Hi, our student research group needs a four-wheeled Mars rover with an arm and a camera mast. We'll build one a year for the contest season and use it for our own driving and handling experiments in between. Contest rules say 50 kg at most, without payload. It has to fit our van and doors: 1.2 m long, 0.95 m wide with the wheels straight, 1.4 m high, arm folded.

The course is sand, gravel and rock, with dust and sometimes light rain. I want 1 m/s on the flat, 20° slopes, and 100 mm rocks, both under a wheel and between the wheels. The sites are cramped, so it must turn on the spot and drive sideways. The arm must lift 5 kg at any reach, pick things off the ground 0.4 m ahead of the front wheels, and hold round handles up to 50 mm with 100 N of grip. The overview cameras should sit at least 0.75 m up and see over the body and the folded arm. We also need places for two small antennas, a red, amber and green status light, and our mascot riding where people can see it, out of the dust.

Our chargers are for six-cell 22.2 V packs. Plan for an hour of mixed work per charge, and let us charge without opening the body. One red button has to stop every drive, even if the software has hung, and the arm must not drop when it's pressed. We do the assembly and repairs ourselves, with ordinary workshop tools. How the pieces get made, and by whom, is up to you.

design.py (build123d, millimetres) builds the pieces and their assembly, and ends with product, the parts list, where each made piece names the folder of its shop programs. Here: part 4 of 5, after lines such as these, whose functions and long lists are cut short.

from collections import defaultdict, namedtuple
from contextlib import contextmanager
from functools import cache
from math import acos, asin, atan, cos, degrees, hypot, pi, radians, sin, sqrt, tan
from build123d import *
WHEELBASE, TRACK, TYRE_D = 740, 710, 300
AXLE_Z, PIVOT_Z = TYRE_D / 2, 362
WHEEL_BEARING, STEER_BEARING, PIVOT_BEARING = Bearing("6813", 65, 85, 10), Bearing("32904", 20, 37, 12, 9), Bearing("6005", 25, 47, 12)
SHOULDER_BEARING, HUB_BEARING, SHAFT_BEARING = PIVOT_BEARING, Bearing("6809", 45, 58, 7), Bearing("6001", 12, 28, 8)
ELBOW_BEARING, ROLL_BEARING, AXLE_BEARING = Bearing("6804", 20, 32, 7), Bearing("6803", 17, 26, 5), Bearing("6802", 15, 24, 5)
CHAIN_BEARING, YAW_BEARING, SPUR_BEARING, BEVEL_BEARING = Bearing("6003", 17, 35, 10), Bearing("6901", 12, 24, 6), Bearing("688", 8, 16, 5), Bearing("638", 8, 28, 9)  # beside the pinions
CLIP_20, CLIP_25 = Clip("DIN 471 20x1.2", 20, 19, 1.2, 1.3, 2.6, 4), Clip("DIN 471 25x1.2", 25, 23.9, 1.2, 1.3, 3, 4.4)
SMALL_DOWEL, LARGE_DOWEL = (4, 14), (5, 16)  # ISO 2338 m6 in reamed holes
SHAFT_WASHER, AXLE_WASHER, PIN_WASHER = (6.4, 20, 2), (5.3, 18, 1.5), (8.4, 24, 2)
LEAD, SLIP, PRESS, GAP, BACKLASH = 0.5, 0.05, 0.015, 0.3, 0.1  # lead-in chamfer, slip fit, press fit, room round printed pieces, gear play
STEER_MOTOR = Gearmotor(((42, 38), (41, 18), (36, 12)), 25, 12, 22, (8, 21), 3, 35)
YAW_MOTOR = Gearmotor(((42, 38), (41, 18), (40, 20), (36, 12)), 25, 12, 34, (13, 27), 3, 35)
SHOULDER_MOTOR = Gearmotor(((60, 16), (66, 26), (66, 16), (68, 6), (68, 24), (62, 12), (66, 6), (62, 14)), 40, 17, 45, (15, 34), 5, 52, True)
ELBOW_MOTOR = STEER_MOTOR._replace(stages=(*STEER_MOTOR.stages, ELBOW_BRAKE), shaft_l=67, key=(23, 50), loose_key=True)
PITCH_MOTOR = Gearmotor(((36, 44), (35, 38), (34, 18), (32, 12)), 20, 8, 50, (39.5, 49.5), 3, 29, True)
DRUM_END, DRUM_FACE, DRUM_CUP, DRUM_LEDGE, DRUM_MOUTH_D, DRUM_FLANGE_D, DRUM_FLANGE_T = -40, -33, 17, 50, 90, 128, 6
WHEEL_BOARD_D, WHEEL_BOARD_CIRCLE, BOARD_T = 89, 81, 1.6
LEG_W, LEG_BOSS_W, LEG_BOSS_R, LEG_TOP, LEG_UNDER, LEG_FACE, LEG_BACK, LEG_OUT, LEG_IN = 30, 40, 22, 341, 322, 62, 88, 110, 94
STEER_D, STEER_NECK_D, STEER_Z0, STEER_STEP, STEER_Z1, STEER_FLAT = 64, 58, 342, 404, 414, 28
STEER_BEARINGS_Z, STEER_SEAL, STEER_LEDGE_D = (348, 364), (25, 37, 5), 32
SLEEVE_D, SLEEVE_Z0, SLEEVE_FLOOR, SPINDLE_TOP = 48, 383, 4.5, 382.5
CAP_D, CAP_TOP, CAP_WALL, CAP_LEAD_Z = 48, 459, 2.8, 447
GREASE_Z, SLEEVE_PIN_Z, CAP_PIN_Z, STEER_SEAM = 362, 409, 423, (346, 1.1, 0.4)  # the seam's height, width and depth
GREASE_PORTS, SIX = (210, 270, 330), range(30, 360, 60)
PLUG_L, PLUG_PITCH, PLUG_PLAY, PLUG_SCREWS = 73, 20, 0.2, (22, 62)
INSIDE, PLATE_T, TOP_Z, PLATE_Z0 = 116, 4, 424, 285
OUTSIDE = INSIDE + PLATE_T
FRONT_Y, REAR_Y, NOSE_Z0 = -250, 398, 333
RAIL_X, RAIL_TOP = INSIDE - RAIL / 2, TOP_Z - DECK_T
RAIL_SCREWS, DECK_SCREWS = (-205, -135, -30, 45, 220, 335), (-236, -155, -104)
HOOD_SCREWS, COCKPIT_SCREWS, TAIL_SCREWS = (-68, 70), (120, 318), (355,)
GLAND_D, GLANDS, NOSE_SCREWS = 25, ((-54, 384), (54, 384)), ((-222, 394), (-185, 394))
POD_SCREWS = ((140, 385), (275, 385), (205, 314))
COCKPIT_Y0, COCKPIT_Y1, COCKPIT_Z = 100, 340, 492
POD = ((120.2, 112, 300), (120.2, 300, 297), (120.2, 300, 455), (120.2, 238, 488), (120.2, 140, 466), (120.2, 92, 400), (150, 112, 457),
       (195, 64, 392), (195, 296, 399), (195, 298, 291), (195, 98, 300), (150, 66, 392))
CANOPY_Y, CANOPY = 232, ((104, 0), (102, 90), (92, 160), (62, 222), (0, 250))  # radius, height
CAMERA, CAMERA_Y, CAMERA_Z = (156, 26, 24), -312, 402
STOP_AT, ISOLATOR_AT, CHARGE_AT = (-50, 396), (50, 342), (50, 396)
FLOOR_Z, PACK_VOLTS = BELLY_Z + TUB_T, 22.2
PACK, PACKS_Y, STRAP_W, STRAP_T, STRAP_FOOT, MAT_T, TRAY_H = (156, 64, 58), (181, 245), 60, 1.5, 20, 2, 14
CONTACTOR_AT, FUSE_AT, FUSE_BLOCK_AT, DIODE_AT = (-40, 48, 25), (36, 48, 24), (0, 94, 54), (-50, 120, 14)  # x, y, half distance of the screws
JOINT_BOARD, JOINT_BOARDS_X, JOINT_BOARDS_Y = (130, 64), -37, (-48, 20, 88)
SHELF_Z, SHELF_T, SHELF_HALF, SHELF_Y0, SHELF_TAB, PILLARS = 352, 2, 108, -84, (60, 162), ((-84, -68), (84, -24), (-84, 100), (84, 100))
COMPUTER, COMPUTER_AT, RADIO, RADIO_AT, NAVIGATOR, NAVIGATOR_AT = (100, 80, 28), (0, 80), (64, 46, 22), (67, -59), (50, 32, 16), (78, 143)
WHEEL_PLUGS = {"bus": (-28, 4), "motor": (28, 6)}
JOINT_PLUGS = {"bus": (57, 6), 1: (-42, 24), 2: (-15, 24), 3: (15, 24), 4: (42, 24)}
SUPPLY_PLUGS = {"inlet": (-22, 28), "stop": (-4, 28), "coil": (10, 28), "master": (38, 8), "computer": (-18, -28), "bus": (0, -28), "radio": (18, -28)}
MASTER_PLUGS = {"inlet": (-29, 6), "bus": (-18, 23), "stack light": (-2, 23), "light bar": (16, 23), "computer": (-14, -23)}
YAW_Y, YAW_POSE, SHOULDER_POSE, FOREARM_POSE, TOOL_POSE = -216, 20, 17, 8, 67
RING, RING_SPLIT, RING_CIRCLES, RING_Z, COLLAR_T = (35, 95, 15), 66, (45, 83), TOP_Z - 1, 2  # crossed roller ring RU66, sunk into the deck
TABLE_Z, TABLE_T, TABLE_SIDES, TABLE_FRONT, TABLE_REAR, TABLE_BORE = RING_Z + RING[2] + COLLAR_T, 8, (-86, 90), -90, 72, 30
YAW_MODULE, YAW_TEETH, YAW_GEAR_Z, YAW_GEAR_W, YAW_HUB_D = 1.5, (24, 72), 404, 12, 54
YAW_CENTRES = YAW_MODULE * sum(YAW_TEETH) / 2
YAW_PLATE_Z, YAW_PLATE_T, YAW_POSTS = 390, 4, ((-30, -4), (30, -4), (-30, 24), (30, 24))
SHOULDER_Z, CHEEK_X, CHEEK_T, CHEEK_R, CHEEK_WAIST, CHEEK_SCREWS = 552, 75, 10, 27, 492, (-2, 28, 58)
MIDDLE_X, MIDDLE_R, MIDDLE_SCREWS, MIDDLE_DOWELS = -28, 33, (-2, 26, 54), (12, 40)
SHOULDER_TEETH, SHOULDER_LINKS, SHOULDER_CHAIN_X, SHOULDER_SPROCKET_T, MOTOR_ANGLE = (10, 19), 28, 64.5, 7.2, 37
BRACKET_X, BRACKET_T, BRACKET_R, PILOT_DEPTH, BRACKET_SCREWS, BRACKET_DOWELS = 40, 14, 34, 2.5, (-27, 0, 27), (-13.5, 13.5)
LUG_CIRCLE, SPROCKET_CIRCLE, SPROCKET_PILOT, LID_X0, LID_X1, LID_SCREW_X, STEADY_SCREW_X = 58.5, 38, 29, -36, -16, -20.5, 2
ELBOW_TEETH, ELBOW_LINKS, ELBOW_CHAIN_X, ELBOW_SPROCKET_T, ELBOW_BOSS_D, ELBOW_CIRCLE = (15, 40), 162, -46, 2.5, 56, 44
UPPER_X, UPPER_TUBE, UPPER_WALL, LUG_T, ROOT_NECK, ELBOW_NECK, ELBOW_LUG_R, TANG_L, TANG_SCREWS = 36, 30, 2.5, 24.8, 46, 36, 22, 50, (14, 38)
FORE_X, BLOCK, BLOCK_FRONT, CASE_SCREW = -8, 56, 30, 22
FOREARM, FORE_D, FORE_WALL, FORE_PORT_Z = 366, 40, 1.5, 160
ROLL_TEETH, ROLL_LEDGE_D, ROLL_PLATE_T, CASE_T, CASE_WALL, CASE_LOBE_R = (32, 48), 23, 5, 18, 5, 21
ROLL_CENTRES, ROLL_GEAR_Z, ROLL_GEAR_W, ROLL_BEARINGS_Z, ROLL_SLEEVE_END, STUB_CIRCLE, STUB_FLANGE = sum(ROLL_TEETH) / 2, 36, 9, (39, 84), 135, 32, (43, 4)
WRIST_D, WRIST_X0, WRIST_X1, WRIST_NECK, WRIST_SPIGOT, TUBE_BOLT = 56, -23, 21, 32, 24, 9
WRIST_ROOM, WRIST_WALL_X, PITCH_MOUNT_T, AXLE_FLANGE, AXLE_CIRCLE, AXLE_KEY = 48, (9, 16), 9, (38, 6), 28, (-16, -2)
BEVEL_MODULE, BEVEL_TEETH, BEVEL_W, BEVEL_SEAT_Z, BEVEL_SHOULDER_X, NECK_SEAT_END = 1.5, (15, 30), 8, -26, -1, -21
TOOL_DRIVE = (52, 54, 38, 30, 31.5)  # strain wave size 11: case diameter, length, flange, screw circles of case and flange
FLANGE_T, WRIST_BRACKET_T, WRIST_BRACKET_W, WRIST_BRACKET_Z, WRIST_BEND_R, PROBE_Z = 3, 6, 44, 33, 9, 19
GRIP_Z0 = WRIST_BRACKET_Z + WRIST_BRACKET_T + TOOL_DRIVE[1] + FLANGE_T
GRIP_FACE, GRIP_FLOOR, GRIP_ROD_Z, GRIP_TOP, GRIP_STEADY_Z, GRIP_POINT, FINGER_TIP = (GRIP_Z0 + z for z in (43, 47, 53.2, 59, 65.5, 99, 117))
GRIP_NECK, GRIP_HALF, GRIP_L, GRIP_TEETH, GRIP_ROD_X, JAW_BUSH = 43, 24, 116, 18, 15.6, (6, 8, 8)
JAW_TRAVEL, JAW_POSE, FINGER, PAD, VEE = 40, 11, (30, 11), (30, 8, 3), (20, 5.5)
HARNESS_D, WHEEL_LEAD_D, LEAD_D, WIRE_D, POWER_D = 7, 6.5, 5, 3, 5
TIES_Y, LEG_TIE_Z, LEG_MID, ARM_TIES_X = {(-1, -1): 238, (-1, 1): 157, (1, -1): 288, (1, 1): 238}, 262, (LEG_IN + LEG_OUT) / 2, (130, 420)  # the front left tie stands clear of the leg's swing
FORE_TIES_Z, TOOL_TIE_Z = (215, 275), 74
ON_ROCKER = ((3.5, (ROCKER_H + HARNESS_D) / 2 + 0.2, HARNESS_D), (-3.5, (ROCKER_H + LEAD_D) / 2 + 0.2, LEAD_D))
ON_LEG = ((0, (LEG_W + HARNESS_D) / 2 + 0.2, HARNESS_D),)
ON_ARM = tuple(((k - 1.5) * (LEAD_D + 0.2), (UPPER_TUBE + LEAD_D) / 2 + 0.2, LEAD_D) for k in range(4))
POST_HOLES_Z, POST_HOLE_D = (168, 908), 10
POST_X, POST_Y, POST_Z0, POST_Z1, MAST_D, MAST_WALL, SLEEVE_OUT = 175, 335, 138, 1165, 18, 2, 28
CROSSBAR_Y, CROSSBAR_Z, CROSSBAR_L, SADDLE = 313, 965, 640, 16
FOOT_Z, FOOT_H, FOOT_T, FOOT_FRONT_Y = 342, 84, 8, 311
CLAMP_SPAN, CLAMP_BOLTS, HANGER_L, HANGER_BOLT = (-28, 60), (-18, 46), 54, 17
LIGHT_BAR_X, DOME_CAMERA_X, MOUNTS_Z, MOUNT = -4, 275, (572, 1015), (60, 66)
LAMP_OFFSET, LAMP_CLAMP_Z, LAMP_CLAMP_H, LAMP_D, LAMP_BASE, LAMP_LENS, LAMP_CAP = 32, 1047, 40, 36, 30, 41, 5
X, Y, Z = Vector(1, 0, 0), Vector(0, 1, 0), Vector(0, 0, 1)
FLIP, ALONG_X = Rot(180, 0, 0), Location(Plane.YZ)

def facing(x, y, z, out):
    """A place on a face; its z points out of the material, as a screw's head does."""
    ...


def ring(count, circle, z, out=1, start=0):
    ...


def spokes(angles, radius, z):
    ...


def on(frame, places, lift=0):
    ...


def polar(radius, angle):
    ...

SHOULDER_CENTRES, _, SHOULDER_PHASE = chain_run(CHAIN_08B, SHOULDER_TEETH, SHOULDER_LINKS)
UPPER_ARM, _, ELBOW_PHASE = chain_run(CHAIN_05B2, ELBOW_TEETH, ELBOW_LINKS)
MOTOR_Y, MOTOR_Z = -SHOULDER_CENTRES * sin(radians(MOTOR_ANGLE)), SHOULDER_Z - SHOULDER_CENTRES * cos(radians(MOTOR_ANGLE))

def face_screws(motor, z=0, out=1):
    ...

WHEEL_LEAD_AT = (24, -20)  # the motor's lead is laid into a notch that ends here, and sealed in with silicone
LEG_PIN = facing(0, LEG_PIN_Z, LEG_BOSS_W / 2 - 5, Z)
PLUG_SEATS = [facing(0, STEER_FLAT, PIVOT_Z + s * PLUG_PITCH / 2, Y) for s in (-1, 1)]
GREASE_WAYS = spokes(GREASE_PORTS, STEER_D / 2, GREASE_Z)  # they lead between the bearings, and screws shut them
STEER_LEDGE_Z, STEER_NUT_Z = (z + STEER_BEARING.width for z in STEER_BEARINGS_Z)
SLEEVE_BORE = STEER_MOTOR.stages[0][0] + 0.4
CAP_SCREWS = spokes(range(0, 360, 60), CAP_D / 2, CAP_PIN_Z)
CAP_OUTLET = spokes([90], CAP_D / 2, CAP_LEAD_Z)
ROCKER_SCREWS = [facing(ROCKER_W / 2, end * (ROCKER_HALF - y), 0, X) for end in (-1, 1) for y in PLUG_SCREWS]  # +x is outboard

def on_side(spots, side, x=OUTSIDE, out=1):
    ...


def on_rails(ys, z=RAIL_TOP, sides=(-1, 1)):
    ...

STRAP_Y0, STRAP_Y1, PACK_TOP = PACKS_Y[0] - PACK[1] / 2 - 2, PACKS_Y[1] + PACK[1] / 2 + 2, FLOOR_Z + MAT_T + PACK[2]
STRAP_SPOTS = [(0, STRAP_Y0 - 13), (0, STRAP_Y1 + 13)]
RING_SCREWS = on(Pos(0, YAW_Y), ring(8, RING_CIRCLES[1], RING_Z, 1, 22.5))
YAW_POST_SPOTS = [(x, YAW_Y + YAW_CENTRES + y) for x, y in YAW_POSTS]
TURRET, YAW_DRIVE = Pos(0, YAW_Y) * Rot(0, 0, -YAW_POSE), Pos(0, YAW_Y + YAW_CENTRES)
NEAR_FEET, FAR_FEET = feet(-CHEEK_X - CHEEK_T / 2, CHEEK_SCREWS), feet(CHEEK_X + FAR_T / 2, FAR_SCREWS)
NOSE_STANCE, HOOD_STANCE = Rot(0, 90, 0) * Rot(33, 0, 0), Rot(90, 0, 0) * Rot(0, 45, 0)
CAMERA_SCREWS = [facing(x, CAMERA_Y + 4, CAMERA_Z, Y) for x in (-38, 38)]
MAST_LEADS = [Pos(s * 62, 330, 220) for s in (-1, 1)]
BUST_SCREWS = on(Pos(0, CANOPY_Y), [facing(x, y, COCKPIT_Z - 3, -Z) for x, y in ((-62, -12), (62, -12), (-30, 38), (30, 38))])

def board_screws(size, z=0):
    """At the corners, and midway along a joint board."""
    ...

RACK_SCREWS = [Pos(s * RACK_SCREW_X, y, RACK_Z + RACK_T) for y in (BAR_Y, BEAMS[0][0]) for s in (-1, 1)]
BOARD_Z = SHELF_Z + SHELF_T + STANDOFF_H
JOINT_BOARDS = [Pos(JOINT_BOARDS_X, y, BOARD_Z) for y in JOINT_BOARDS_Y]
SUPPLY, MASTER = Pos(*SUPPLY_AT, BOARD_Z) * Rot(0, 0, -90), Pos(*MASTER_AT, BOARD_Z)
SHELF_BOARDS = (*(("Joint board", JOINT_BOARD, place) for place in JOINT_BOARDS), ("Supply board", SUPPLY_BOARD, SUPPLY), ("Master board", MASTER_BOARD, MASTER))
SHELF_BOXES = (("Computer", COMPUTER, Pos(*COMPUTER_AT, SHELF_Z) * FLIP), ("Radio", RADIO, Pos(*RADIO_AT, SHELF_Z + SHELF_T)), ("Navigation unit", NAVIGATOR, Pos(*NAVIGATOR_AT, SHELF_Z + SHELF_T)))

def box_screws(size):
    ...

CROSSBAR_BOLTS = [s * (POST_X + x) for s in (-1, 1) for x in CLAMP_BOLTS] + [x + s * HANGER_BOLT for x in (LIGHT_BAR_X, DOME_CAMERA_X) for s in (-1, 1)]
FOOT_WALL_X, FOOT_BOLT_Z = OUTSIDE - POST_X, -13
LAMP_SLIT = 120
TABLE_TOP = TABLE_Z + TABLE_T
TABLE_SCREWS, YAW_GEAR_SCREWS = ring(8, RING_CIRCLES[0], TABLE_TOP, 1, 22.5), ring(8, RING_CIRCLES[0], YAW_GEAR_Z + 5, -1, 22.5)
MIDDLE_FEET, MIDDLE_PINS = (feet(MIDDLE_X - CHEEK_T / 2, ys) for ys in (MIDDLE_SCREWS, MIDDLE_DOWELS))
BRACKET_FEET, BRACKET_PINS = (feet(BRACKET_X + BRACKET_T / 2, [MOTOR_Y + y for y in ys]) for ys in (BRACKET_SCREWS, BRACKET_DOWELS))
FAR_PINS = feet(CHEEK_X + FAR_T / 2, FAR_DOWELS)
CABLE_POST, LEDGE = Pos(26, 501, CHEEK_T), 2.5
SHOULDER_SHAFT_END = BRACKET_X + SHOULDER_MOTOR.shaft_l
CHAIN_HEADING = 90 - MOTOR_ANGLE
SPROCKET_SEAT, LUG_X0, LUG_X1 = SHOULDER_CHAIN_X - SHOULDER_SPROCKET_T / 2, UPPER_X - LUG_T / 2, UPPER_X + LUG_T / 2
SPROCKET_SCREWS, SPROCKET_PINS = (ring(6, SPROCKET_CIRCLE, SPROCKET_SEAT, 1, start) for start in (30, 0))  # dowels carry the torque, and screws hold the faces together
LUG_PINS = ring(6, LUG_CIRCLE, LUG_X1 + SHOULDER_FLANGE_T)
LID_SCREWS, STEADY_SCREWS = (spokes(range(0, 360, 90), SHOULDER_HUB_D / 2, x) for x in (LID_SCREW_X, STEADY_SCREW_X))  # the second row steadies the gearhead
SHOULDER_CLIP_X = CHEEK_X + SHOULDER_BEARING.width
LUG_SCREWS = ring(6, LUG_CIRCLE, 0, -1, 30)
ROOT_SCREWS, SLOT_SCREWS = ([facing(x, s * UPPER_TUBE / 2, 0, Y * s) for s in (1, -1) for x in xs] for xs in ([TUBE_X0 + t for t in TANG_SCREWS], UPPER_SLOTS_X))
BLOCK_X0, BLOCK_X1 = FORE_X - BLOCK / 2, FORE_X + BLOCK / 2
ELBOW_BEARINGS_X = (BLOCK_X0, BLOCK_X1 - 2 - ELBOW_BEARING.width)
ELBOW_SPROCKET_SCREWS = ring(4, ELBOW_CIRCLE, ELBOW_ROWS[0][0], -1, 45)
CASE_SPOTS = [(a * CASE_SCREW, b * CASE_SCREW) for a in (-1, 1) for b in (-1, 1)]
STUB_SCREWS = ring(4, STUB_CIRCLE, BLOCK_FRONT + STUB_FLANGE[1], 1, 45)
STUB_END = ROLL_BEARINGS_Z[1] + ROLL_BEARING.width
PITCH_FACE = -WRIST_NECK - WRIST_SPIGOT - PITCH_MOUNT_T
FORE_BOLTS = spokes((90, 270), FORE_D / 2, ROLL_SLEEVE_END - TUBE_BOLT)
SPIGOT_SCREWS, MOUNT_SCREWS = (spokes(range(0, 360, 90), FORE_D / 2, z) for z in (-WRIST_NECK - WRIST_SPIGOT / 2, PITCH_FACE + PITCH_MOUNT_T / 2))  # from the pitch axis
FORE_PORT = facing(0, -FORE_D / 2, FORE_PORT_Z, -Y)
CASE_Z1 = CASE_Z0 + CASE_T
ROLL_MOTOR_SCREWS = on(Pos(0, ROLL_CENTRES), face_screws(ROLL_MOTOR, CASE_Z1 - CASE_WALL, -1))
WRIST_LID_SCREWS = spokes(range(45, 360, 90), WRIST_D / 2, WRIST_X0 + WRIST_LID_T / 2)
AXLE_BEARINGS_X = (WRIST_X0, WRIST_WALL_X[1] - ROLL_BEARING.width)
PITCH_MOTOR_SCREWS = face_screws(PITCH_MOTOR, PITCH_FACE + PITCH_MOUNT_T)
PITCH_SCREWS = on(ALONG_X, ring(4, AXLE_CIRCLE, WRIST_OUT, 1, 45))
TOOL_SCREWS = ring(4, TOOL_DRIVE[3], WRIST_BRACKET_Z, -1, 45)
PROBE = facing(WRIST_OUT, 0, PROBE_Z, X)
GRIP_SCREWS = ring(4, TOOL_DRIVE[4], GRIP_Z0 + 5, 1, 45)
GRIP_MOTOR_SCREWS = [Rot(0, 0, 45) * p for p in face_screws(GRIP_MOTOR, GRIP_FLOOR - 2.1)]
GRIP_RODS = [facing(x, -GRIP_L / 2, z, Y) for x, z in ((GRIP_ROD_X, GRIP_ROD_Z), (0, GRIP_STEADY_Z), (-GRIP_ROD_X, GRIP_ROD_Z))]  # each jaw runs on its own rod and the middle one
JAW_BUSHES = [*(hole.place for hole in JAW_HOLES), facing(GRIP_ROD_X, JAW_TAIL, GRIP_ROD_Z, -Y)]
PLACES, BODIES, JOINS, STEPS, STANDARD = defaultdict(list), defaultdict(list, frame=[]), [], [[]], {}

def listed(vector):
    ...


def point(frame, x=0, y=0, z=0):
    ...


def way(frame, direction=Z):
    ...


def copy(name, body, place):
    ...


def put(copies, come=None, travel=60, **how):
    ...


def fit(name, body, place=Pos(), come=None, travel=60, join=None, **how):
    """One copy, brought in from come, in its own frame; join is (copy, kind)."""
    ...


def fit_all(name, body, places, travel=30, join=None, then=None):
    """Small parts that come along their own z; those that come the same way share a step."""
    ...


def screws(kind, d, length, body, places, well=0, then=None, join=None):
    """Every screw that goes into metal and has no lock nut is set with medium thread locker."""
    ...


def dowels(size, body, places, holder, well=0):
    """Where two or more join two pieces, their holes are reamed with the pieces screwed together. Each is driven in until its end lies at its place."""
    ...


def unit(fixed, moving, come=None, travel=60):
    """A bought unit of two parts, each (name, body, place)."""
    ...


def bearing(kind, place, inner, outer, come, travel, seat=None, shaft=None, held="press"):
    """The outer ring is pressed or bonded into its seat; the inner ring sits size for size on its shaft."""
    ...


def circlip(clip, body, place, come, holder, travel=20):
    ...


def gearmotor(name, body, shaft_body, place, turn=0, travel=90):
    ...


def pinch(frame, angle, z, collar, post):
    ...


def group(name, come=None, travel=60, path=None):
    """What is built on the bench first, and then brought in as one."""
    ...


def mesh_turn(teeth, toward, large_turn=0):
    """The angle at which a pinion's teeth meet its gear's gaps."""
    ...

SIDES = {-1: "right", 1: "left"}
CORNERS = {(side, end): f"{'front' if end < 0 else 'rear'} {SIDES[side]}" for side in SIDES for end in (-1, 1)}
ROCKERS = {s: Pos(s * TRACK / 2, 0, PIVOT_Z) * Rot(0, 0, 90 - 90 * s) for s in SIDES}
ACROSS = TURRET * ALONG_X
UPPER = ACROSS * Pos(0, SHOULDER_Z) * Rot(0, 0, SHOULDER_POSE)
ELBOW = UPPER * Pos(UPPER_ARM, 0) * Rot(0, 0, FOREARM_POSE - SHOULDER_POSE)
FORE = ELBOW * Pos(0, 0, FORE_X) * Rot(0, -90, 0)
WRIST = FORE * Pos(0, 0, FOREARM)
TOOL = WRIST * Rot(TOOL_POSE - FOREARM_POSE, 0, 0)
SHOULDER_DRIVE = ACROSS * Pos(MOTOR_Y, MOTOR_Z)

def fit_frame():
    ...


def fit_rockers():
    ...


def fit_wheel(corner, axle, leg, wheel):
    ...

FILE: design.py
def fit_corner(side, end):
    corner, rocker = CORNERS[side, end], f"{SIDES[side]} rocker"
    leg, wheel, foot = f"{corner} leg", f"{corner} wheel", Pos(side * TRACK / 2, end * WHEELBASE / 2)
    knuckle, inboard = foot * Rot(0, 0, 90 + 90 * end), foot * Rot(0, 0, 90 + 90 * side)
    with group(corner, Y * end, 90):
        housing = fit("Steering housing", rocker, knuckle)
        bearing(STEER_BEARING, knuckle * Pos(0, 0, STEER_LEDGE_Z) * FLIP, leg, rocker, Z, 30, housing)
        bearing(STEER_BEARING, knuckle * Pos(0, 0, STEER_BEARINGS_Z[1]), leg, rocker, Z, 60, housing, f"Spindle-{len(PLACES['Spindle']) + 1}")
        fit("Steering seal", rocker, knuckle * Pos(0, 0, STEER_Z0 + LEAD), -Z, 30, (housing, "press"))
        spindle = fit("Spindle", leg, inboard, -Z, 50)
        fit("Spindle nut", leg, inboard * Pos(0, 0, STEER_NUT_Z), Z, 50)
        fit("Spindle plug", leg, inboard * Pos(0, 0, LEG_UNDER) * FLIP, Z, 15, (spindle, "press"))  # shuts bore and keyway against dirt
        screws("set", 4, 8, rocker, on(knuckle, GREASE_WAYS[:2]))
        screws("cap", 4, 12, rocker, on(knuckle, GREASE_WAYS[2:], 4), join=(housing, "glue"))  # its head stands clear, and thread locker holds it
        with group(f"{corner} steering drive", Z, 70):
            fit("Motor sleeve", rocker, knuckle)
            gearmotor("Steering gearmotor", rocker, leg, inboard * Pos(0, 0, SLEEVE_Z0 + SLEEVE_FLOOR) * FLIP)
            screws("sunk", 3, 10, rocker, on(knuckle, face_screws(STEER_MOTOR, SLEEVE_Z0, -1)))
        screws("set", 4, 8, rocker, on(knuckle, spokes(SIX, SLEEVE_BORE / 2 + 8.2, SLEEVE_PIN_Z)))
        fit_all("Cap grommet", rocker, on(knuckle, CAP_OUTLET), 10, (fit("Steering cap", rocker, knuckle, Z, 50), "press"))
        screws("set", 3, 3, rocker, on(knuckle, CAP_SCREWS))
        plug = knuckle * Pos(0, STEER_FLAT, PIVOT_Z)
        fit("Rocker plug", rocker, plug, Y, 20)
        screws("cap", 5, 80, rocker, on(knuckle, PLUG_SEATS, PLUG_L))
        with group(f"{corner} leg", -Z, 30):
            fit("Leg", leg, inboard * Rot(90, 0, 0))
            fit_wheel(corner, inboard * Pos(0, 0, AXLE_Z) * ALONG_X, leg, wheel)
        screws("cap", 6, 35, leg, [inboard * Rot(90, 0, 0) * LEG_PIN])
    screws("button", 5, 16, rocker, [p for p in on(ROCKERS[side], ROCKER_SCREWS) if p.position.Y * end > 0])
    tie = Pos(side * TRACK / 2, end * TIES_Y[side, end], PIVOT_Z) * Rot(0, 0, 90 + 90 * side) * Rot(90, 0, 0)
    fit("Rocker tie", rocker, tie, in_place="tied", join=(f"Rocker-{1 + (side > 0)}", "tie"))  # every tie is pulled tight on its own ratchet
    fit("Leg tie", leg, inboard * Pos(LEG_MID, 0, LEG_TIE_Z) * Rot(0, 0, 180), in_place="tied", join=(f"Leg-{len(PLACES['Leg'])}", "tie"))

def fit_electrics():
    middle = sum(PACKS_Y) / 2
    fit("Battery tray", "frame", Pos(0, middle, FLOOR_Z), Z, 220, ("Belly tub-1", "glue"))
    for y in PACKS_Y:
        fit("Battery", "frame", Pos(0, y, FLOOR_Z + MAT_T), Z, 220)
    with group("strap", Z, 220):
        fit("Strap pad", "frame", Pos(0, middle, PACK_TOP), -Z, 70, (fit("Battery strap", "frame"), "glue"))
    screws("button", 4, 6, "frame", [Pos(x, y, FLOOR_Z + STRAP_T) for x, y in STRAP_SPOTS])
    fit("Board rack", "frame", Pos(), Z, 120)
    screws("button", 4, 8, "frame", RACK_SCREWS)
    with group("shelf", path=(Z * 10, Y * -440)):
        shelf = fit("Shelf", "frame", Pos(0, 0, SHELF_Z))
        for place in [p for _, size, at in SHELF_BOARDS for p in on(at, board_screws(size, SHELF_Z - BOARD_Z))]:
            fit("Standoff M3x8", "frame", place, -Z, 15, (shelf, "press"))
        for name, size, place in SHELF_BOXES:
            fit(name, "frame", place, Z, 40)
            screws("button", 3, 8, "frame", on(place, box_screws(size), SHELF_T))
    screws("tapping", 3.5, 13, "frame", [Pos(x, y, SHELF_Z + SHELF_T) for x, y in PILLARS])
    for name, size, place in SHELF_BOARDS:
        fit(name, "frame", place, Z, 30)
        screws("button", 3, 6, "frame", on(place, board_screws(size, BOARD_T)))


def fit_gripper():
    with group("gripper", way(TOOL), 30):
        hand = fit("Gripper body", "hand", TOOL)
        _, shaft = gearmotor("Grip gearmotor", "hand", "grip pinion", TOOL * Pos(0, 0, GRIP_FACE) * Rot(0, 0, 45), -45, 70)
        screws("cap", 2, 6, "hand", on(TOOL, GRIP_MOTOR_SCREWS))
    screws("cap", 3, 10, "hand", on(TOOL, GRIP_SCREWS))
    fit("Grip pinion", "grip pinion", TOOL, Z, 20, (shaft, "glue"))  # keyed, with retaining compound
    with group("jaws", way(TOOL), 40):
        for body, angle in (("jaw 1", 0), ("jaw 2", 180)):
            place = TOOL * Rot(0, 0, angle) * Pos(0, JAW_POSE)
            with group(body, way(place, Y), 80):
                jaw = fit("Jaw", body, place)
                fit_all("Jaw bush", body, on(place, JAW_BUSHES, -JAW_BUSH[2]), 12, (jaw, "press"))
                for s in SIDES:
                    fit("Jaw pad", body, place * Pos(0, PAD[2], GRIP_POINT + s * (VEE[0] + PAD[1]) / 2) * Rot(90, 0, 0), Z, 10, (jaw, "glue"))
    for place in GRIP_RODS:
        fit("Jaw rod", "hand", TOOL * place * FLIP, Z, GRIP_L + 10, (hand, "glue"))


def fit_wrist():
    housing, barrel, axle = fit("Wrist housing", "forearm", WRIST), WRIST * ALONG_X, TOOL * ALONG_X
    fit_all("Short insert M4", "forearm", on(WRIST, SPIGOT_SCREWS, -FORE_WALL - GAP), 15, (housing, "press"))  # melted in with a hot tip
    with group("pitch drive", way(WRIST, -Z), 60):
        face, turn = WRIST * Pos(0, 0, PITCH_FACE), (270 - TOOL_POSE + FOREARM_POSE) * BEVEL_TEETH[1] / BEVEL_TEETH[0]
        fit("Pitch mount", "forearm", WRIST)
        _, shaft = gearmotor("Pitch gearmotor", "forearm", "pitch motor", face, turn, 60)
        screws("sunk", 3, 16, "forearm", on(WRIST, PITCH_MOTOR_SCREWS))
        fit("Pitch spacer", "forearm", face * Pos(0, 0, PITCH_MOUNT_T), Z, 50)
        bearing(BEVEL_BEARING, WRIST * Pos(0, 0, BEVEL_SEAT_Z - BEVEL_BEARING.width), "pitch motor", "forearm", Z, 30, housing, held="glue")
        fit("Pitch key", "pitch motor", face * Rot(0, 0, turn), X, 15)
        fit("Bevel pinion", "pitch motor", WRIST * Rot(0, 0, turn), Z, 20, (shaft, "glue"))  # keyed, with retaining compound
    bearing(ROLL_BEARING, barrel * Pos(0, 0, AXLE_BEARINGS_X[1]), "wrist", "forearm", Z, 20, housing, held="glue")
    fit("Wrist axle", "wrist", axle, Z, 50)
    fit("Axle key", "wrist", axle, path=[listed(way(axle, X) * 5), listed(way(axle) * -30)])
    fit("Bevel wheel", "wrist", axle, -Z, 30)
    with group("wrist lid", way(barrel, -Z), 20):
        bearing(AXLE_BEARING, barrel * Pos(0, 0, WRIST_X0), "wrist", "forearm", -Z, 15, fit("Wrist lid", "forearm", barrel))
    screws("button", 3, 10, "forearm", on(barrel, WRIST_LID_SCREWS))
    end = axle * Pos(0, 0, WRIST_X0) * FLIP
    fit("Axle washer", "wrist", end, Z, 15)
    screws("button", 5, 10, "wrist", [end * Pos(0, 0, AXLE_WASHER[2])])
    with group("tool", way(TOOL, X), 70):
        fit("Wrist bracket", "wrist", TOOL)
        seat = TOOL * Pos(0, 0, WRIST_BRACKET_Z + WRIST_BRACKET_T)
        unit(("Tool actuator", "wrist", seat), ("Tool actuator flange", "hand", seat), Z, 30)
        screws("button", 3, 12, "wrist", on(TOOL, TOOL_SCREWS))
        fit_gripper()
    screws("button", 4, 12, "wrist", on(TOOL, PITCH_SCREWS))
    fit("Probe", "wrist", TOOL * PROBE * Pos(0, 0, 80 - WRIST_BRACKET_T), Z, 15)
    fit("Thin nut M6", "wrist", TOOL * PROBE, Z, 90)
    fit("Tool tie", "wrist", TOOL * Pos(0, 0, TOOL_TIE_Z) * Rot(0, 0, -90), in_place="tied", join=("Tool actuator-1", "tie"))


def fit_forearm():
    elbow = fit("Elbow block", "elbow", FORE)
    bearing(ELBOW_BEARING, ELBOW * Pos(0, 0, ELBOW_BEARINGS_X[1]), "upper arm", "elbow", -Z, 70, elbow)
    fit("Elbow spacer", "elbow", ELBOW * Pos(0, 0, BLOCK_X0 + ELBOW_BEARING.width), -Z, 60)
    bearing(ELBOW_BEARING, ELBOW * Pos(0, 0, BLOCK_X0), "upper arm", "elbow", -Z, 20, elbow)
    stub = fit("Roll stub", "elbow", FORE, Z, 20)
    screws("sunk", 4, 12, "elbow", on(FORE, STUB_SCREWS))
    plate = fit("Roll plate", "elbow", FORE * Pos(0, 0, BLOCK_FRONT), Z, 80)
    bearing(SPUR_BEARING, FORE * Pos(0, ROLL_CENTRES, BLOCK_FRONT), "roll motor", "elbow", Z, 20, plate, "Roll gearmotor shaft-1")
    with group("roll gear", way(FORE), 70):
        gear = fit("Roll gear", "forearm", FORE)
        for z, come in zip(ROLL_BEARINGS_Z, (-Z, Z)):
            bearing(ROLL_BEARING, FORE * Pos(0, 0, z), "elbow", "forearm", come, 60, gear)
    fit("Shaft washer", "elbow", FORE * Pos(0, 0, STUB_END), Z, 60)
    screws("cap", 6, 12, "elbow", [FORE * Pos(0, 0, STUB_END + SHAFT_WASHER[2])], 45)
    with group("roll drive", way(FORE), 120):
        fit("Roll case", "elbow", FORE)
        axis, turn = FORE * Pos(0, ROLL_CENTRES), mesh_turn(ROLL_TEETH, 90)
        _, shaft = gearmotor("Roll gearmotor", "elbow", "roll motor", axis * Pos(0, 0, CASE_Z1) * FLIP, -turn, 30)
        screws("button", 3, 10, "elbow", on(FORE, ROLL_MOTOR_SCREWS))
        fit("Roll pinion", "roll motor", axis * Rot(0, 0, turn), -Z, 25, (shaft, "glue"))  # keyed, with retaining compound
    screws("cap", 4, 30, "elbow", [FORE * Pos(x, y, CASE_Z1) for x, y in CASE_SPOTS])
    tube = fit("Forearm", "forearm", FORE, Z, 110)
    fit_all("Forearm grommet", "forearm", [FORE * FORE_PORT], 10, (tube, "press"))
    screws("button", 5, 8, "forearm", on(FORE, FORE_BOLTS))
    with group("wrist", way(FORE), 160):
        fit_wrist()
    screws("button", 4, 5, "forearm", on(WRIST, SPIGOT_SCREWS))
    screws("button", 4, 10, "forearm", on(WRIST, MOUNT_SCREWS))
    for z in FORE_TIES_Z:
        fit("Forearm tie", "forearm", FORE * Pos(0, 0, z) * Rot(0, 0, -90), in_place="tied", join=(tube, "tie"))


def fit_upper_arm():
    hub, root = fit("Shoulder hub", "upper arm", UPPER), UPPER * Pos(0, 0, LUG_X0)
    fit("Root lug", "upper arm", root, -Z, 100)
    dowels(SMALL_DOWEL, "upper arm", on(UPPER, LUG_PINS), hub)
    screws("cap", 4, 30, "upper arm", on(root, LUG_SCREWS))
    fit("Shoulder sprocket", "upper arm", UPPER * Pos(0, 0, SPROCKET_SEAT), Z, 40)
    dowels(SMALL_DOWEL, "upper arm", on(UPPER, SPROCKET_PINS, SHOULDER_SPROCKET_T), hub)
    screws("cap", 4, 14, "upper arm", on(UPPER, SPROCKET_SCREWS, SHOULDER_SPROCKET_T))
    drive = UPPER * Rot(0, 0, ELBOW_PHASE[0])
    with group("elbow drive", way(UPPER, -Z), 100):
        lid = fit("Hub lid", "upper arm", UPPER)
        gearmotor("Elbow gearmotor", "upper arm", "elbow motor", UPPER * Pos(0, 0, LID_X1) * FLIP, -ELBOW_PHASE[0], 80)
        screws("button", 3, 25, "upper arm", on(UPPER, face_screws(ELBOW_MOTOR, LID_X0, -1)))
        bearing(SHAFT_BEARING, UPPER * Pos(0, 0, LID_X0), "elbow motor", "upper arm", -Z, 70, lid)
        fit("Elbow key", "elbow motor", drive * Pos(0, 0, LID_X1) * FLIP, X, 15)
        fit("Elbow pinion", "elbow motor", drive * Pos(0, 0, ELBOW_CHAIN_X), -Z, 60)
    screws("button", 4, 12, "upper arm", on(UPPER, LID_SCREWS))
    screws("set", 4, 4, "upper arm", on(UPPER, STEADY_SCREWS))
    tube = UPPER * Pos(0, 0, UPPER_X)
    fit("Upper arm", "upper arm", tube, X, 70)
    with group("elbow end", way(UPPER, X), 70):
        end = fit("Elbow lug", "upper arm", UPPER * Pos(UPPER_ARM, 0, LUG_X0) * Rot(0, 0, 180))
        pin = fit("Elbow pin", "upper arm", ELBOW, -Z, 40, (end, "press"))
    screws("button", 5, 12, "upper arm", on(tube, ROOT_SCREWS + SLOT_SCREWS))
    with group("forearm", way(ELBOW, -Z), 75):
        fit_forearm()
    circlip(CLIP_20, "upper arm", ELBOW * Pos(0, 0, BLOCK_X0 - CLIP_20.thick), -Z, pin)
    dowels(LARGE_DOWEL, "elbow", on(ELBOW, ring(2, ELBOW_CIRCLE, BLOCK_X0 - LARGE_DOWEL[1] / 2, -1, 90)), "Elbow block-1")
    fit("Elbow sprocket", "elbow", ELBOW, -Z, 20)
    screws("cap", 4, 25, "elbow", on(ELBOW, ELBOW_SPROCKET_SCREWS))
    for x in ARM_TIES_X:
        fit("Arm tie", "upper arm", tube * Pos(x, 0) * Rot(0, 90, 0) * Rot(0, 0, 180), in_place="tied", join=("Upper arm-1", "tie"))


def fit_turret():
    with group("turntable", Z, 30):
        table = fit("Turntable", "turret", TURRET)
        dowels(LARGE_DOWEL, "turret", on(TURRET, MIDDLE_PINS + BRACKET_PINS), table)
        with group("middle cheek", Z, 30):
            cheek = fit("Middle cheek", "turret", ACROSS * Pos(0, 0, MIDDLE_X - CHEEK_T))
            bearing(HUB_BEARING, UPPER * Pos(0, 0, MIDDLE_X - HUB_BEARING.width), "upper arm", "turret", Z, 20, cheek, "Hub lid-1")
        with group("motor bracket", Z, 30):
            bracket = fit("Motor bracket", "turret", ACROSS * Pos(0, 0, BRACKET_X))
            bearing(CHAIN_BEARING, SHOULDER_DRIVE * Pos(0, 0, BRACKET_X + PILOT_DEPTH), "shoulder motor", "turret", -Z, 20, bracket, "Shoulder gearmotor shaft-1")
        screws("sunk", 5, 20, "turret", on(TURRET, MIDDLE_FEET + BRACKET_FEET))
    screws("cap", 4, 16, "turret", on(TURRET, TABLE_SCREWS))
    fit("Turntable grommet", "turret", TURRET * Pos(0, 0, TABLE_TOP), Z, 15, ("Table collar-1", "press"))


def fit_arm():
    face, turn = SHOULDER_DRIVE * Pos(0, 0, BRACKET_X), CHAIN_HEADING + SHOULDER_PHASE[0]
    gearmotor("Shoulder gearmotor", "turret", "shoulder motor", face, turn, 140)
    screws("sunk", 5, 25, "turret", on(face, face_screws(SHOULDER_MOTOR, BRACKET_T)))
    fit("Shoulder key", "shoulder motor", face * Rot(0, 0, turn), X, 15)
    fit("Shoulder pinion", "shoulder motor", SHOULDER_DRIVE * Rot(0, 0, turn) * Pos(0, 0, SHOULDER_CHAIN_X), Z, 40)
    with group("upper arm", path=(way(UPPER) * 58, Z * 220)):
        fit_upper_arm()
    fit("Elbow chain", "upper arm", UPPER * Pos(0, 0, ELBOW_CHAIN_X), in_place="threaded")  # both chains are closed with a connecting link
    fit("Shoulder chain", "turret", SHOULDER_DRIVE * Rot(0, 0, CHAIN_HEADING) * Pos(0, 0, SHOULDER_CHAIN_X), in_place="threaded")
    with group("far cheek", way(UPPER), 30):
        cheek = fit("Far cheek", "turret", ACROSS * Pos(0, 0, CHEEK_X))
        bearing(SHOULDER_BEARING, UPPER * Pos(0, 0, CHEEK_X), "upper arm", "turret", -Z, 20, cheek)
        bearing(CHAIN_BEARING, SHOULDER_DRIVE * Pos(0, 0, CHEEK_X), "shoulder motor", "turret", -Z, 20, cheek)
    dowels(LARGE_DOWEL, "turret", on(TURRET, FAR_PINS), "Turntable-1")
    screws("sunk", 5, 20, "turret", on(TURRET, FAR_FEET), TABLE_Z - RAIL_TOP)
    circlip(CLIP_25, "upper arm", UPPER * Pos(0, 0, SHOULDER_CLIP_X), Z, "Shoulder hub-1")
    end = SHOULDER_DRIVE * Pos(0, 0, SHOULDER_SHAFT_END)
    fit("Shaft stud", "shoulder motor", end * Pos(0, 0, 30), Z, 25)
    fit("Shaft washer", "shoulder motor", end, Z, 60)
    fit("Thin nut M6", "shoulder motor", end * Pos(0, 0, SHAFT_WASHER[2]), Z, 60)
    with group("near cheek", way(UPPER, -Z), 30):
        cheek = fit("Near cheek", "turret", ACROSS * Pos(0, 0, -CHEEK_X - CHEEK_T))
        bearing(SHAFT_BEARING, UPPER * Pos(0, 0, -CHEEK_X - SHAFT_BEARING.width), "elbow motor", "turret", Z, 20, cheek, "Elbow gearmotor shaft-1")
        screws("button", 4, 40, "turret", [ACROSS * Pos(0, 0, -CHEEK_X - CHEEK_T) * CABLE_POST])
    screws("sunk", 5, 20, "turret", on(TURRET, NEAR_FEET), TABLE_Z - RAIL_TOP)


def fit_deck():
    with group("deck", Z, 130):
        deck = fit("Deck", "frame")
        bearing(YAW_BEARING, YAW_DRIVE * Pos(0, 0, RAIL_TOP), "yaw motor", "frame", Z, 20, deck, "Yaw gearmotor shaft-1")
        unit(("Roller ring outer", "frame", Pos(0, YAW_Y, RING_Z)), ("Roller ring inner", "turret", TURRET * Pos(0, 0, RING_Z)), Z, 30)
        screws("cap", 4, 16, "frame", on(Pos(), RING_SCREWS, RING[2] - 4.5))
        fit("Table collar", "turret", TURRET, Z, 20)
        fit_turret()
        fit_arm()
        fit("Yaw gear", "turret", TURRET, -Z, 40)
        screws("cap", 4, 20, "turret", on(TURRET, YAW_GEAR_SCREWS))
        for x, y in YAW_POST_SPOTS:
            fit("Yaw post", "frame", Pos(x, y, YAW_PLATE_Z + YAW_PLATE_T), -Z, 30)
        with group("yaw drive", -Z, 40):
            plate, turn = YAW_DRIVE * Pos(0, 0, YAW_PLATE_Z), mesh_turn(YAW_TEETH, 90, -YAW_POSE)
            fit("Yaw plate", "frame", plate)
            _, shaft = gearmotor("Yaw gearmotor", "frame", "yaw motor", plate, turn, 40)
            screws("cap", 3, 10, "frame", on(plate, face_screws(YAW_MOTOR, YAW_PLATE_T)))
            fit("Yaw pinion", "yaw motor", YAW_DRIVE * Rot(0, 0, turn), Z, 25, (shaft, "glue"))  # keyed, with retaining compound
        screws("cap", 4, 35, "frame", [facing(x, y, YAW_PLATE_Z, -Z) for x, y in YAW_POST_SPOTS])
    for side in SIDES:
        screws("sunk", 5, 16, "frame", on_rails(DECK_SCREWS, TOP_Z, [side]), then=X * side * 150)


def fit_covers():
    with group("nose", -Y, 230):
        fit("Nose", "frame", NOSE_STANCE.inverse())
        fit("Stereo camera", "frame", Pos(0, CAMERA_Y, CAMERA_Z) * Rot(-90, 0, 0), -Z, 40)
        screws("button", 4, 10, "frame", CAMERA_SCREWS)
    screws("button", 4, 8, "frame", [p for s in SIDES for p in on_side(NOSE_SCREWS, s, OUTSIDE + 3.5)])
    fit("Hood", "frame", HOOD_STANCE.inverse(), path=[[0, 0, 8], [0, 620, 0]])
    screws("cap", 4, 12, "frame", on_rails(HOOD_SCREWS, RAIL_TOP + 4), 50)
    for side in SIDES:
        name = SIDES[side].capitalize()
        with group(f"{SIDES[side]} pod", X * side, 110):
            pod = fit(f"{name} pod", "frame")
            fit_all("Insert M4", "frame", on_side(POD_SCREWS, side, POD[0][0], -1), 15, (pod, "press"))  # melted in with a hot tip
            fit(f"{name} pod frame", "frame", Pos(), (X * side * 0.3 - Y).normalized(), 60, (pod, "glue"))
        screws("cap", 4, 10, "frame", on_side(POD_SCREWS, side, INSIDE, -1), 14, Z * 200)
    with group("cockpit", path=(Z * 8, Y * 320)):
        cockpit, seat = fit("Right cockpit", "frame"), Pos(0, CANOPY_Y, COCKPIT_Z)
        other = fit("Left cockpit", "frame", Pos(), X, 20, (cockpit, "glue"))
        fit("Bust", "frame", seat, Z, 30)
        screws("tapping", 3.5, 13, "frame", BUST_SCREWS)
        JOINS.append([fit("Canopy", "frame", seat, Z, 260, (cockpit, "glue")), other, "glue"])
    screws("cap", 4, 12, "frame", on_rails(COCKPIT_SCREWS, RAIL_TOP + 4), 70)
    fit("Tail", "frame", Pos(), Z, 140)
    screws("cap", 4, 12, "frame", on_rails(TAIL_SCREWS, RAIL_TOP + 4), 70)


def fit_mast():
    posts, bar = {}, Pos(0, CROSSBAR_Y, CROSSBAR_Z)
    at = lambda side, z: Pos(side * POST_X, POST_Y, z)
    for side in SIDES:
        posts[side] = fit("Post", "frame", at(side, 0), Z, 270)
        pinch(at(side, FOOT_Z + FOOT_BOLT_Z) * Rot(0, 90 - 90 * side, 0), 0, 0, f"{SIDES[side].capitalize()} mast foot-1", posts[side])
    pinch(at(-1, MOUNTS_Z[0]), 90, 0, fit("Antenna mount", "frame", at(-1, MOUNTS_Z[0]), Z, 650), posts[-1])
    with group("crossbar", Z, 280):
        fit("Crossbar", "frame", bar)
        fit("Hanger", "frame", bar * Pos(LIGHT_BAR_X, 0), -X, 360)
        for side in SIDES:
            fit(f"{SIDES[side].capitalize()} cross clamp", "frame", at(side, CROSSBAR_Z), X * side, 190)
            fit("Box camera", "frame", bar * Pos(side * (POST_X + sum(CLAMP_BOLTS) / 2), 0, -SADDLE), -Z, 20)
        fit("Hanger", "frame", bar * Pos(DOME_CAMERA_X, 0), X, 90)
        fit("Light bar", "frame", bar * Pos(LIGHT_BAR_X, 0, -SADDLE), -Z, 20)
        fit("Dome camera", "frame", bar * Pos(DOME_CAMERA_X, 0, -SADDLE), -Z, 30)
        screws("button", 4, 35, "frame", [bar * Pos(x, 0, SADDLE - 4) for x in CROSSBAR_BOLTS])
    for side in SIDES:
        pinch(at(side, CROSSBAR_Z), 90, 0, f"{SIDES[side].capitalize()} cross clamp-1", posts[side])
    pinch(at(1, MOUNTS_Z[1]), 90, 0, fit("Antenna mount", "frame", at(1, MOUNTS_Z[1]), Z, 200), posts[1])
    with group("stack light", Z, 150):
        clamp, lamp = fit("Lamp clamp", "frame", at(-1, LAMP_CLAMP_Z)), at(-1, LAMP_CLAMP_Z + LAMP_CLAMP_H) * Pos(LAMP_OFFSET, 0)
        stages = [("Lamp base", 0), *((f"{colour} lens", LAMP_BASE + k * LAMP_LENS) for k, colour in enumerate(("Green", "Amber", "Red"))), ("Lamp cap", LAMP_BASE + 3 * LAMP_LENS)]
        put([copy(name, "frame", lamp * Pos(0, 0, z)) for name, z in stages], Z, 60)
        fit("Lamp nut", "frame", lamp * Pos(0, 0, -LAMP_CLAMP_H) * FLIP, Z, 20)
    pinch(at(-1, LAMP_CLAMP_Z), LAMP_SLIT, LAMP_CLAMP_H / 2, clamp, posts[-1])
    for side in SIDES:
        ports = spokes([90 + 90 * side], MAST_D / 2, POST_HOLES_Z[0]) + spokes([0], MAST_D / 2, POST_HOLES_Z[1])
        fit_all("Post grommet", "frame", on(at(side, 0), ports), 10, (posts[side], "press"))
        fit_all("Tube plug", "frame", [at(side, POST_Z1), at(side, POST_Z0) * FLIP], 15, (posts[side], "press"))
        fit_all("Tube plug", "frame", [bar * facing(side * CROSSBAR_L / 2, 0, 0, X * side)], 15, ("Crossbar-1", "press"))


def fit_rover():
    fit_frame()
    fit_rockers()
    for side, end in CORNERS:
        fit_corner(side, end)
    fit_electrics()
    fit_deck()
    fit_covers()
    fit_mast()


# ======== Cables ========

ROVER, RED = Pos(), "red rubber"


def cable(d, *runs, finish="black rubber"):
    """Each run is (body, frame, points in that frame). A step along one of the frame's axes stays straight."""
    spots = [(body, point(frame, *p), frame, p) for body, frame, points in runs for p in points]
    steps = [(b[1] - a[1]).normalized() * (1000 if a[2] is b[2] and sum(u != v for u, v in zip(a[3], b[3])) == 1 else 1) / (b[1] - a[1]).length ** 0.5 for a, b in zip(spots, spots[1:])]
    headings = [steps[0], *(a + b for a, b in zip(steps, steps[1:])), steps[-1]]
    return {"d": d, "finish": finish, "through": [[spot[0], listed(spot[1]), listed(heading.normalized())] for spot, heading in zip(spots, headings)]}


def fixed(*points, frame=ROVER):
    return "frame", frame, points


def top_plug(board, spot):
    return fixed((*spot, BOARD_T + 3), (*spot, BOARD_T + 18), frame=board)


def backward(run):
    return *run[:2], run[2][::-1]


def joint_plug(board, socket):
    return top_plug(JOINT_BOARDS[board], JOINT_PLUGS[socket])


def computer_plug(x, z):
    rear = COMPUTER_AT[1] + COMPUTER[1] / 2
    return fixed((x, rear, z), (x, rear + 14, z))


def power_cables():
    block_top, (cx, cy, _), (fx, fy, _), (dx, dy, _) = FLOOR_Z + 24, CONTACTOR_AT, FUSE_AT, DIODE_AT
    (ix, iz), (sx, sz) = ISOLATOR_AT, CHARGE_AT
    for k, y in enumerate(PACKS_Y):
        yield cable(POWER_D, fixed((48 + 14 * k, y - 16, PACK_TOP), (48 + 14 * k, y - 34, 303), (50 + 12 * k, 118, 290), (50 + 8 * k, 74, 280 + 4 * k), (fx + 13, fy + 9 - 18 * k, 250)), finish=RED)
        yield cable(POWER_D, fixed((-48 - 14 * k, y - 16, PACK_TOP), (-48 - 14 * k, y - 34, 303), (-46 - 10 * k, 122, 288), (-40, 100 - 8 * k, block_top)))
    yield cable(POWER_D, fixed((fx - 9, fy, 256), (22, 72, 282), (18, 120, 297), (20, 200, 304), (34, 300, 334), (ix - 10, 345, iz), (ix - 10, REAR_Y - 19, iz)), finish=RED)
    yield cable(POWER_D, fixed((ix + 10, REAR_Y - 19, iz), (ix + 10, 345, iz), (40, 290, 326), (8, 200, 304), (4, 120, 297), (-12, 76, 291), (cx + 9.5, cy, 278)), finish=RED)
    yield cable(POWER_D, fixed((cx - 9.5, cy, 278), (-46, 66, 291), (-32, 86, 280), (-23.5, 94, 260)), finish=RED)
    yield cable(POWER_D, fixed((cx + 9.5, cy, 278), (-16, 56, 287), (12, 86, 278), (23.5, 94, 260)), finish=RED)
    yield cable(POWER_D, fixed((dx - 4.5, dy, FLOOR_Z + 18), (-66, 104, 276), (-64, 68, 290), (cx - 9.5, cy, 278)), finish=RED)
    yield cable(POWER_D, fixed((dx + 4.5, dy, FLOOR_Z + 18), (-30, 116, 270), (4, 106, 274), (23.5, 94, 260)), finish=RED)
    for s, finish, last in ((1, RED, [(42, 76, 274), (fx + 9, fy, 256)]), (-1, "black rubber", [(36, 100, block_top)])):
        yield cable(WIRE_D, fixed((sx + 3.5 * s, REAR_Y - 22, sz), (sx + 3.5 * s, 345, sz), (40 + 2 * s, 270, 372), (40 + 2 * s, 170, 312), (40 + 2 * s, 120, 286), *last), finish=finish)
    for k, y in enumerate(JOINT_BOARDS_Y):
        x, y, z = 8 * k, y + JOINT_PLUGS["bus"][1], 418 - 8 * k
        over = [(x, 104, z)] * (k < 2)
        yield cable(HARNESS_D, fixed((x - 12, 106, block_top), (x - 12, 140, 304), (x - 4, 150, 350), (x, 142, z - 18), *over, (JOINT_BOARDS_X + JOINT_PLUGS["bus"][0], y + 23, 402)), backward(joint_plug(k, "bus")))


def signal_cables():
    block_top, (cx, cy, _), (nx, ny), (rx, ry) = FLOOR_Z + 24, CONTACTOR_AT, NAVIGATOR_AT, RADIO_AT
    supply, master = (lambda name: top_plug(SUPPLY, SUPPLY_PLUGS[name])), (lambda name: top_plug(MASTER, MASTER_PLUGS[name]))
    radio_top, navigator_top = (SHELF_Z + SHELF_T + size[2] for size in (RADIO, NAVIGATOR))
    yield cable(LEAD_D, supply("inlet"), fixed((94, 118, 397), (90, 160, 388), (82, 172, 346), (72, 130, 296), (42, 106, block_top)))
    yield cable(WIRE_D, supply("coil"), fixed((80, 84, 398), (10, 132, 425), (-26, 160, 380), (-26, 156, 330), (-20, 124, 294), (-18, 84, 272), (cx + 8, cy + 19, 262)))
    yield cable(WIRE_D, supply("stop"), fixed((84, 100, 402), (30, 190, 410), (STOP_AT[0], 310, STOP_AT[1]), (STOP_AT[0], REAR_Y - 42, STOP_AT[1])))
    yield cable(LEAD_D, supply("bus"), fixed((34, 96, 400), (28, 140, 388), (24, 156, 340), (28, 126, 288), (22, 106, block_top)))
    yield cable(WIRE_D, master("bus"), fixed((42, 38, 398), (28, 96, 406), (23, 146, 392), (19, 162, 340), (13, 126, 286), (14, 104, block_top)))
    yield cable(WIRE_D, supply("master"), fixed((64, 33, 391), (44, 8, 391)), backward(master("inlet")))
    yield cable(WIRE_D, supply("computer"), fixed((40, 108, 391), (40, 138, 380), (40, 146, 356)), backward(computer_plug(40, 344)))
    yield cable(WIRE_D, supply("radio"), fixed((32, 42, 394), (28, -24, 394), (rx - 24, ry + 12, radio_top)))
    yield cable(WIRE_D, master("computer"), fixed((52, -8, 404), (46, 100, 408), (35, 148, 386), (33, 152, 356)), backward(computer_plug(32, 344)))
    yield cable(WIRE_D, fixed((nx - 14, ny + 6, navigator_top), (nx - 18, ny + 18, 382), (52, 174, 360), (44, 158, 334)), backward(computer_plug(42, 332)))
    yield cable(WIRE_D, fixed((rx - 12, ry + 12, radio_top), (57, -30, 406), (52, 100, 413), (42, 156, 390), (36, 162, 348)), backward(computer_plug(33, 332)))

def corner_cables(side, end):
    corner, rocker, (gy, gz) = CORNERS[side, end], f"{SIDES[side]} rocker", GLANDS[end > 0]
    leg, foot, tie = f"{corner} leg", Pos(side * TRACK / 2, end * WHEELBASE / 2), TIES_Y[side, end]
    inboard = foot * Rot(0, 0, 90 + 90 * side)
    axle, out = inboard * Pos(0, 0, AXLE_Z) * ALONG_X, -side * end  # out: which way the leg's y points away from the rover
    mirrored = lambda *points: [(side * x, y, z) for x, y, z in points]

    def to_rocker(dz, across, up, bowed=False):
        x, z = TRACK / 2 - across, PIVOT_Z + up
        return (fixed(*mirrored((104, gy, gz + dz), (146, gy, gz + dz), (190, end * 40, gz + dz + 4))),
                (rocker, ROVER, mirrored((x - 45, end * 34, z + 2), (x, end * 95, z), (x, end * (tie + 3 if bowed else max(tie + 3, 275)), z))))

    lane = 26 + 8 * (end > 0)
    riser = fixed(*mirrored((lane, 106, FLOOR_Z + 24), (lane + 6, 138, 304), (lane + 34, 180, 345), (lane + 42, 160, 398), (lane + 42, 110, 418), *([(78, 66, 398)] if end > 0 else [(66, 10, 418), (72, -36, 398)])))
    wrap = [(38, -32, 392), (46, 10, 394), (42, 55, 388), (42, 88, 355)], [(62, 70, 312), (100, 38, 298), (119, 8, 292), (118, -16, 281)]
    bow = [(8, -110, 388), (38, -33, 443), (43, 5, 383)]  # slack for the steering, behind the housing
    drop = [*bow, (54, 14, 368)], [(78, 32, 324), (97, 24, 288)]
    near, far = ([(x, out * y, z) for x, y, z in part] for part in (wrap if out > 0 else drop))
    down = [(LEG_MID, -ON_LEG[0][1], LEG_TIE_Z), (98, -24, 215), (84, -28, 170)]
    yield cable(HARNESS_D, riser, *to_rocker(-2.5, *ON_ROCKER[0][:2], bowed=out < 0), (rocker, inboard, near), (leg, inboard, far + down), (leg, axle, [(*WHEEL_PLUGS["bus"], DRUM_LEDGE + BOARD_T + 3)]))
    yield cable(WHEEL_LEAD_D, (leg, axle, [(*WHEEL_PLUGS["motor"], DRUM_LEDGE + BOARD_T + 3), (*WHEEL_PLUGS["motor"], 62), (26, -7, 76), (*WHEEL_LEAD_AT, 61), (*WHEEL_LEAD_AT, DRUM_FACE + 76)]))
    socket = 2 + side + (end * side > 0)
    x, y, _ = point(JOINT_BOARDS[2], *JOINT_PLUGS[socket])
    lift = fixed((x, y - 18, 402), *([(-60, gy + 18, 410)] if side < 0 else [(10, gy + 24, 428), (60, gy + 4, 410)]))
    body, along = to_rocker(4, *ON_ROCKER[1][:2])
    if (side, end) == (-1, -1):  # this lead's spare length hangs beside the rocker
        along = (rocker, ROVER, mirrored((315, 20, 394), (342, 76, 396), (366, 84, 388), (370, 40, 364), (369, -58, 346), (369, -160, 373), (367, -192, 386), (358.5, -225, along[2][2][2])) + along[2][2:])
    cap = (rocker, foot, [(0, -end * 54, 394), (0, -end * 43, 431), (0, -end * 26, CAP_LEAD_Z), (0, -end * 18, CAP_LEAD_Z)])
    yield cable(LEAD_D, joint_plug(2, socket), lift, body, along, cap)


def arm_cables():
    motor_end = ("turret", TURRET, [(-12, 6, 478), (-12, -4, 496), (-14, MOTOR_Y + 30, MOTOR_Z + 14)])
    stub = (("turret", TURRET, [(22, 26, 482), (60, 62, 512), (102, 52, 540), (114, 18, 556)]), ("upper arm", UPPER, [(0, 0, SHOULDER_CLIP_X + 8), (0, 0, LID_X1 + sum(length for _, length in ELBOW_MOTOR.stages))]))
    yield cable(LEAD_D, joint_plug(0, 4), fixed((-2, -42, 397), (-2, -86, 388), (0, -110, 350), (0, -112, 322), (0, YAW_Y + YAW_CENTRES + 18, 308)))
    for k, (board, socket, lane, angle) in enumerate(((0, 2, -60, 150), (0, 3, -48, 90), (1, 1, -72, 210), (1, 2, -66, 270), (1, 3, 54, 330), (1, 4, 48, 30))):
        (x, y, _), (px, py, _), height = polar(7, radians(angle)), point(JOINT_BOARDS[board], *JOINT_PLUGS[socket]), 397 + 8 * board
        rise = (joint_plug(board, socket), fixed((px, py - 20, height), *[(px, -40, height + 2)] * board, (lane, -104, height), (lane, -160, 362), (0.5 * lane + x, -198 + y, 352 + 2 * k)),
                ("turret", TURRET, [(x, y, 386), (x, y, TABLE_TOP + 6)]))
        if k < 2:
            yield cable(LEAD_D, *rise, *((motor_end,), stub)[k])
            continue
        across, out, _ = ON_ARM[k - 2]
        z = UPPER_X + across
        upper = (("turret", TURRET, [(18 + across, 26, 476), (z, 66, 458), (z, 104, 456), (z, 121, 482), (z, 108, 508), (z, 78, 504)]),  # slack for the shoulder's swing
                 ("upper arm", UPPER, [(50, -46, z), (84, -out - 5, z), *((x, -out, z) for x in ARM_TIES_X), (UPPER_ARM - 60, -28, z), (UPPER_ARM - 15, -64, z)]))
        if k == 2:
            yield cable(LEAD_D, *rise, *upper, ("elbow", FORE, [(16, -40, -52), (8, 6, -56), (12, 50, -16), (26, 58, 70), (12, ROLL_CENTRES + 13, 112)]))
            continue
        x, under = (0, -1, 1)[k - 3] * (LEAD_D + 0.2), -(FORE_D + LEAD_D) / 2 - 0.2
        slack = ("elbow", FORE, [(x + 10, -66, -14), (x, -44, 26), (x, -46, 62), (x, -76, 104)])  # for the forearm's roll
        if k == 3:
            motor = FOREARM + PITCH_FACE - sum(length for _, length in PITCH_MOTOR.stages)
            yield cable(LEAD_D, *rise, *upper, slack, ("forearm", FORE, [(0, -60, FORE_PORT_Z - 14), (0, -24, FORE_PORT_Z), (0, -16, FORE_PORT_Z), (0, 0, motor - 12), (0, 0, motor)]))
            continue
        along = ("forearm", FORE, [(x, -72, 150), (x, -36, 184), *((x / 2, under, z) for z in FORE_TIES_Z), (x / 2, -42, 289), (x / 2, -78, 270), (x / 2, -116, 282)])  # a loop for the wrist's pitch
        case = -TOOL_DRIVE[0] / 2
        last = ([("wrist", TOOL, [(x / 2, -92, 70), (x / 2, -66, 50), (2 * x, case - 14, 48), (2 * x, case + 2, 48)])],
                [("wrist", TOOL, [(x / 2, -92, 70), (x / 2, -66, 48), (x / 2, -40, 46), (0, case - 2.7, TOOL_TIE_Z - 8), (0, case - 2.7, TOOL_TIE_Z + 3), (6, -46, 92), (10, -80, 92)]),
                 ("hand", TOOL, [(8, -94, 110), (4, -76, 126), (0, -40, GRIP_Z0 + 7), (0, -11, GRIP_Z0 + 7)])])[k - 4]  # a second loop for the tool's roll
        yield cable(LEAD_D, *rise, *upper, slack, along, *last)


def mast_cables():
    low, high = POST_HOLES_Z
    under = CROSSBAR_Z - SADDLE
    leads = ((-1, top_plug(MASTER, MASTER_PLUGS["stack light"]), [(-107, 335, 929), (-74, 335, 975), (-100, 335, 1016), (-132, POST_Y, 1022), (LAMP_OFFSET - POST_X, POST_Y, LAMP_CLAMP_Z - 8)]),
             (-1, top_plug(MASTER, MASTER_PLUGS["light bar"]), [(-120, 325, 914), (LIGHT_BAR_X - 69, CROSSBAR_Y, under - 35)]),
             (-1, computer_plug(-42, 344), [(-146, 332, 922), (-160, CROSSBAR_Y + 8, under - 14)]),
             (1, computer_plug(-34, 344), [(204, 332, 922), (200, CROSSBAR_Y + 8, under - 14)]),
             (1, computer_plug(-18, 344), [(225, 334, 915), (DOME_CAMERA_X - 12, CROSSBAR_Y + 21, under - 20)]))
    for k, (side, start, last) in enumerate(leads):
        y, hole = 3.1 * (k % 3 - 1), MAST_LEADS[side > 0].position
        aft = [(60 + 24 * k, 40, 424), (56 + y, 140, 428)] if k < 2 else [(side * 8 - 30 + y, 190, 350)]
        yield cable(WIRE_D, start, fixed(*aft, (side * 56, 285, 360 + y), (hole.X, hole.Y + y, 290), (hole.X, hole.Y + y, 240), (side * (104 + 8 * (k % 3)), POST_Y + y, 186),
                                         (side * (POST_X - 9), POST_Y + y, low), (side * (POST_X + 3), POST_Y + y, low + 24), (side * POST_X, POST_Y + y, low + 90), (side * POST_X, POST_Y + y, high - 90),
                                         (side * POST_X - 3, POST_Y + y, high - 24), (side * POST_X + 9, POST_Y + y, high), *last))
    yield cable(6, fixed((58, CAMERA_Y + 4, CAMERA_Z), (60, -292, 397), (80, -284, 372), (100, -284, 366), (124, -284, 366), (153, -284, 338), (150, -284, 304), (118, -280, 290), (70, -268, 290),
                         (50, -262, 312), (50, -250, 340), (60, -150, 342), (64, -60, 338), (64, 40, 338), (COMPUTER[0] / 2, 70, 338)))


# Rails:
#   pack    22.2 V, 60 A: two packs with balancing protection boards, each behind its own 30 A fuse, then the isolator.
#           The charge socket (25.2 V, 10 A) joins ahead of the isolator through a 15 A fuse. The master board reads the voltage.
#   drive   the pack rail through the contactor; fuse block, 15 A a branch. It feeds only the bridges. With the contactor open,
#           the return diode leads what the motors generate back into the packs; each drive board has a suppressor too.
#   run     22.2 V, 3 A through the stop button: contactor coil, all eleven brakes (1.9 A) and the bridges' wake pins.
#           So the button opens the contactor, turns the bridges off and drops the brakes, without software.
#   logic   22.2 V, 2 A, taken ahead of the contactor through the 7.5 A way, as are the supply board's two rails of 12 V, 3 A.
#           Every controller and encoder runs from these, and goes on counting through a stop.
# Each drive board hangs on a 7 mm harness: 2 x 1.5 mm2 for the drive rail, 4 x 0.25 for run, logic and CAN bus.
# Wheel motors (6.4 A rated, 13 A peak), brakes and encoders: each its wheel board, on a 6.5 mm lead of 4 x 0.75 and 6 x 0.14 mm2.
# Yaw, shoulder and elbow: joint board 1, whose first channel is spare. Forearm roll, wrist pitch, tool roll and grip: joint board 2. Steering: joint board 3.
#   A channel gives 3 A for good and 4.9 A at most; it measures its current and limits it to its motor's peak (the grip: 0.3 A).
#   Its 5 mm lead has 2 x 0.5 mm2 for the motor (5 A fuse) and 6 x 0.14 for brake (1 A fuse), 5 V (0.5 A fuse) and RS-485.
#   The encoders of arm and steering are absolute over many turns without a battery, so no axis needs homing.
# Stack light and light bar: switched outputs of the master board, which joins the CAN bus to the computer.
# Computer and radio: 12 V from the supply board. Cameras and navigation unit: power and data from the computer.
# Leads are laid with their plugs on: grommets and gland seals are slit. The plugs are not drawn
def cables():
    return [*power_cables(), *signal_cables(), *(c for side, end in CORNERS for c in corner_cables(side, end)), *arm_cables(), *mast_cables()]
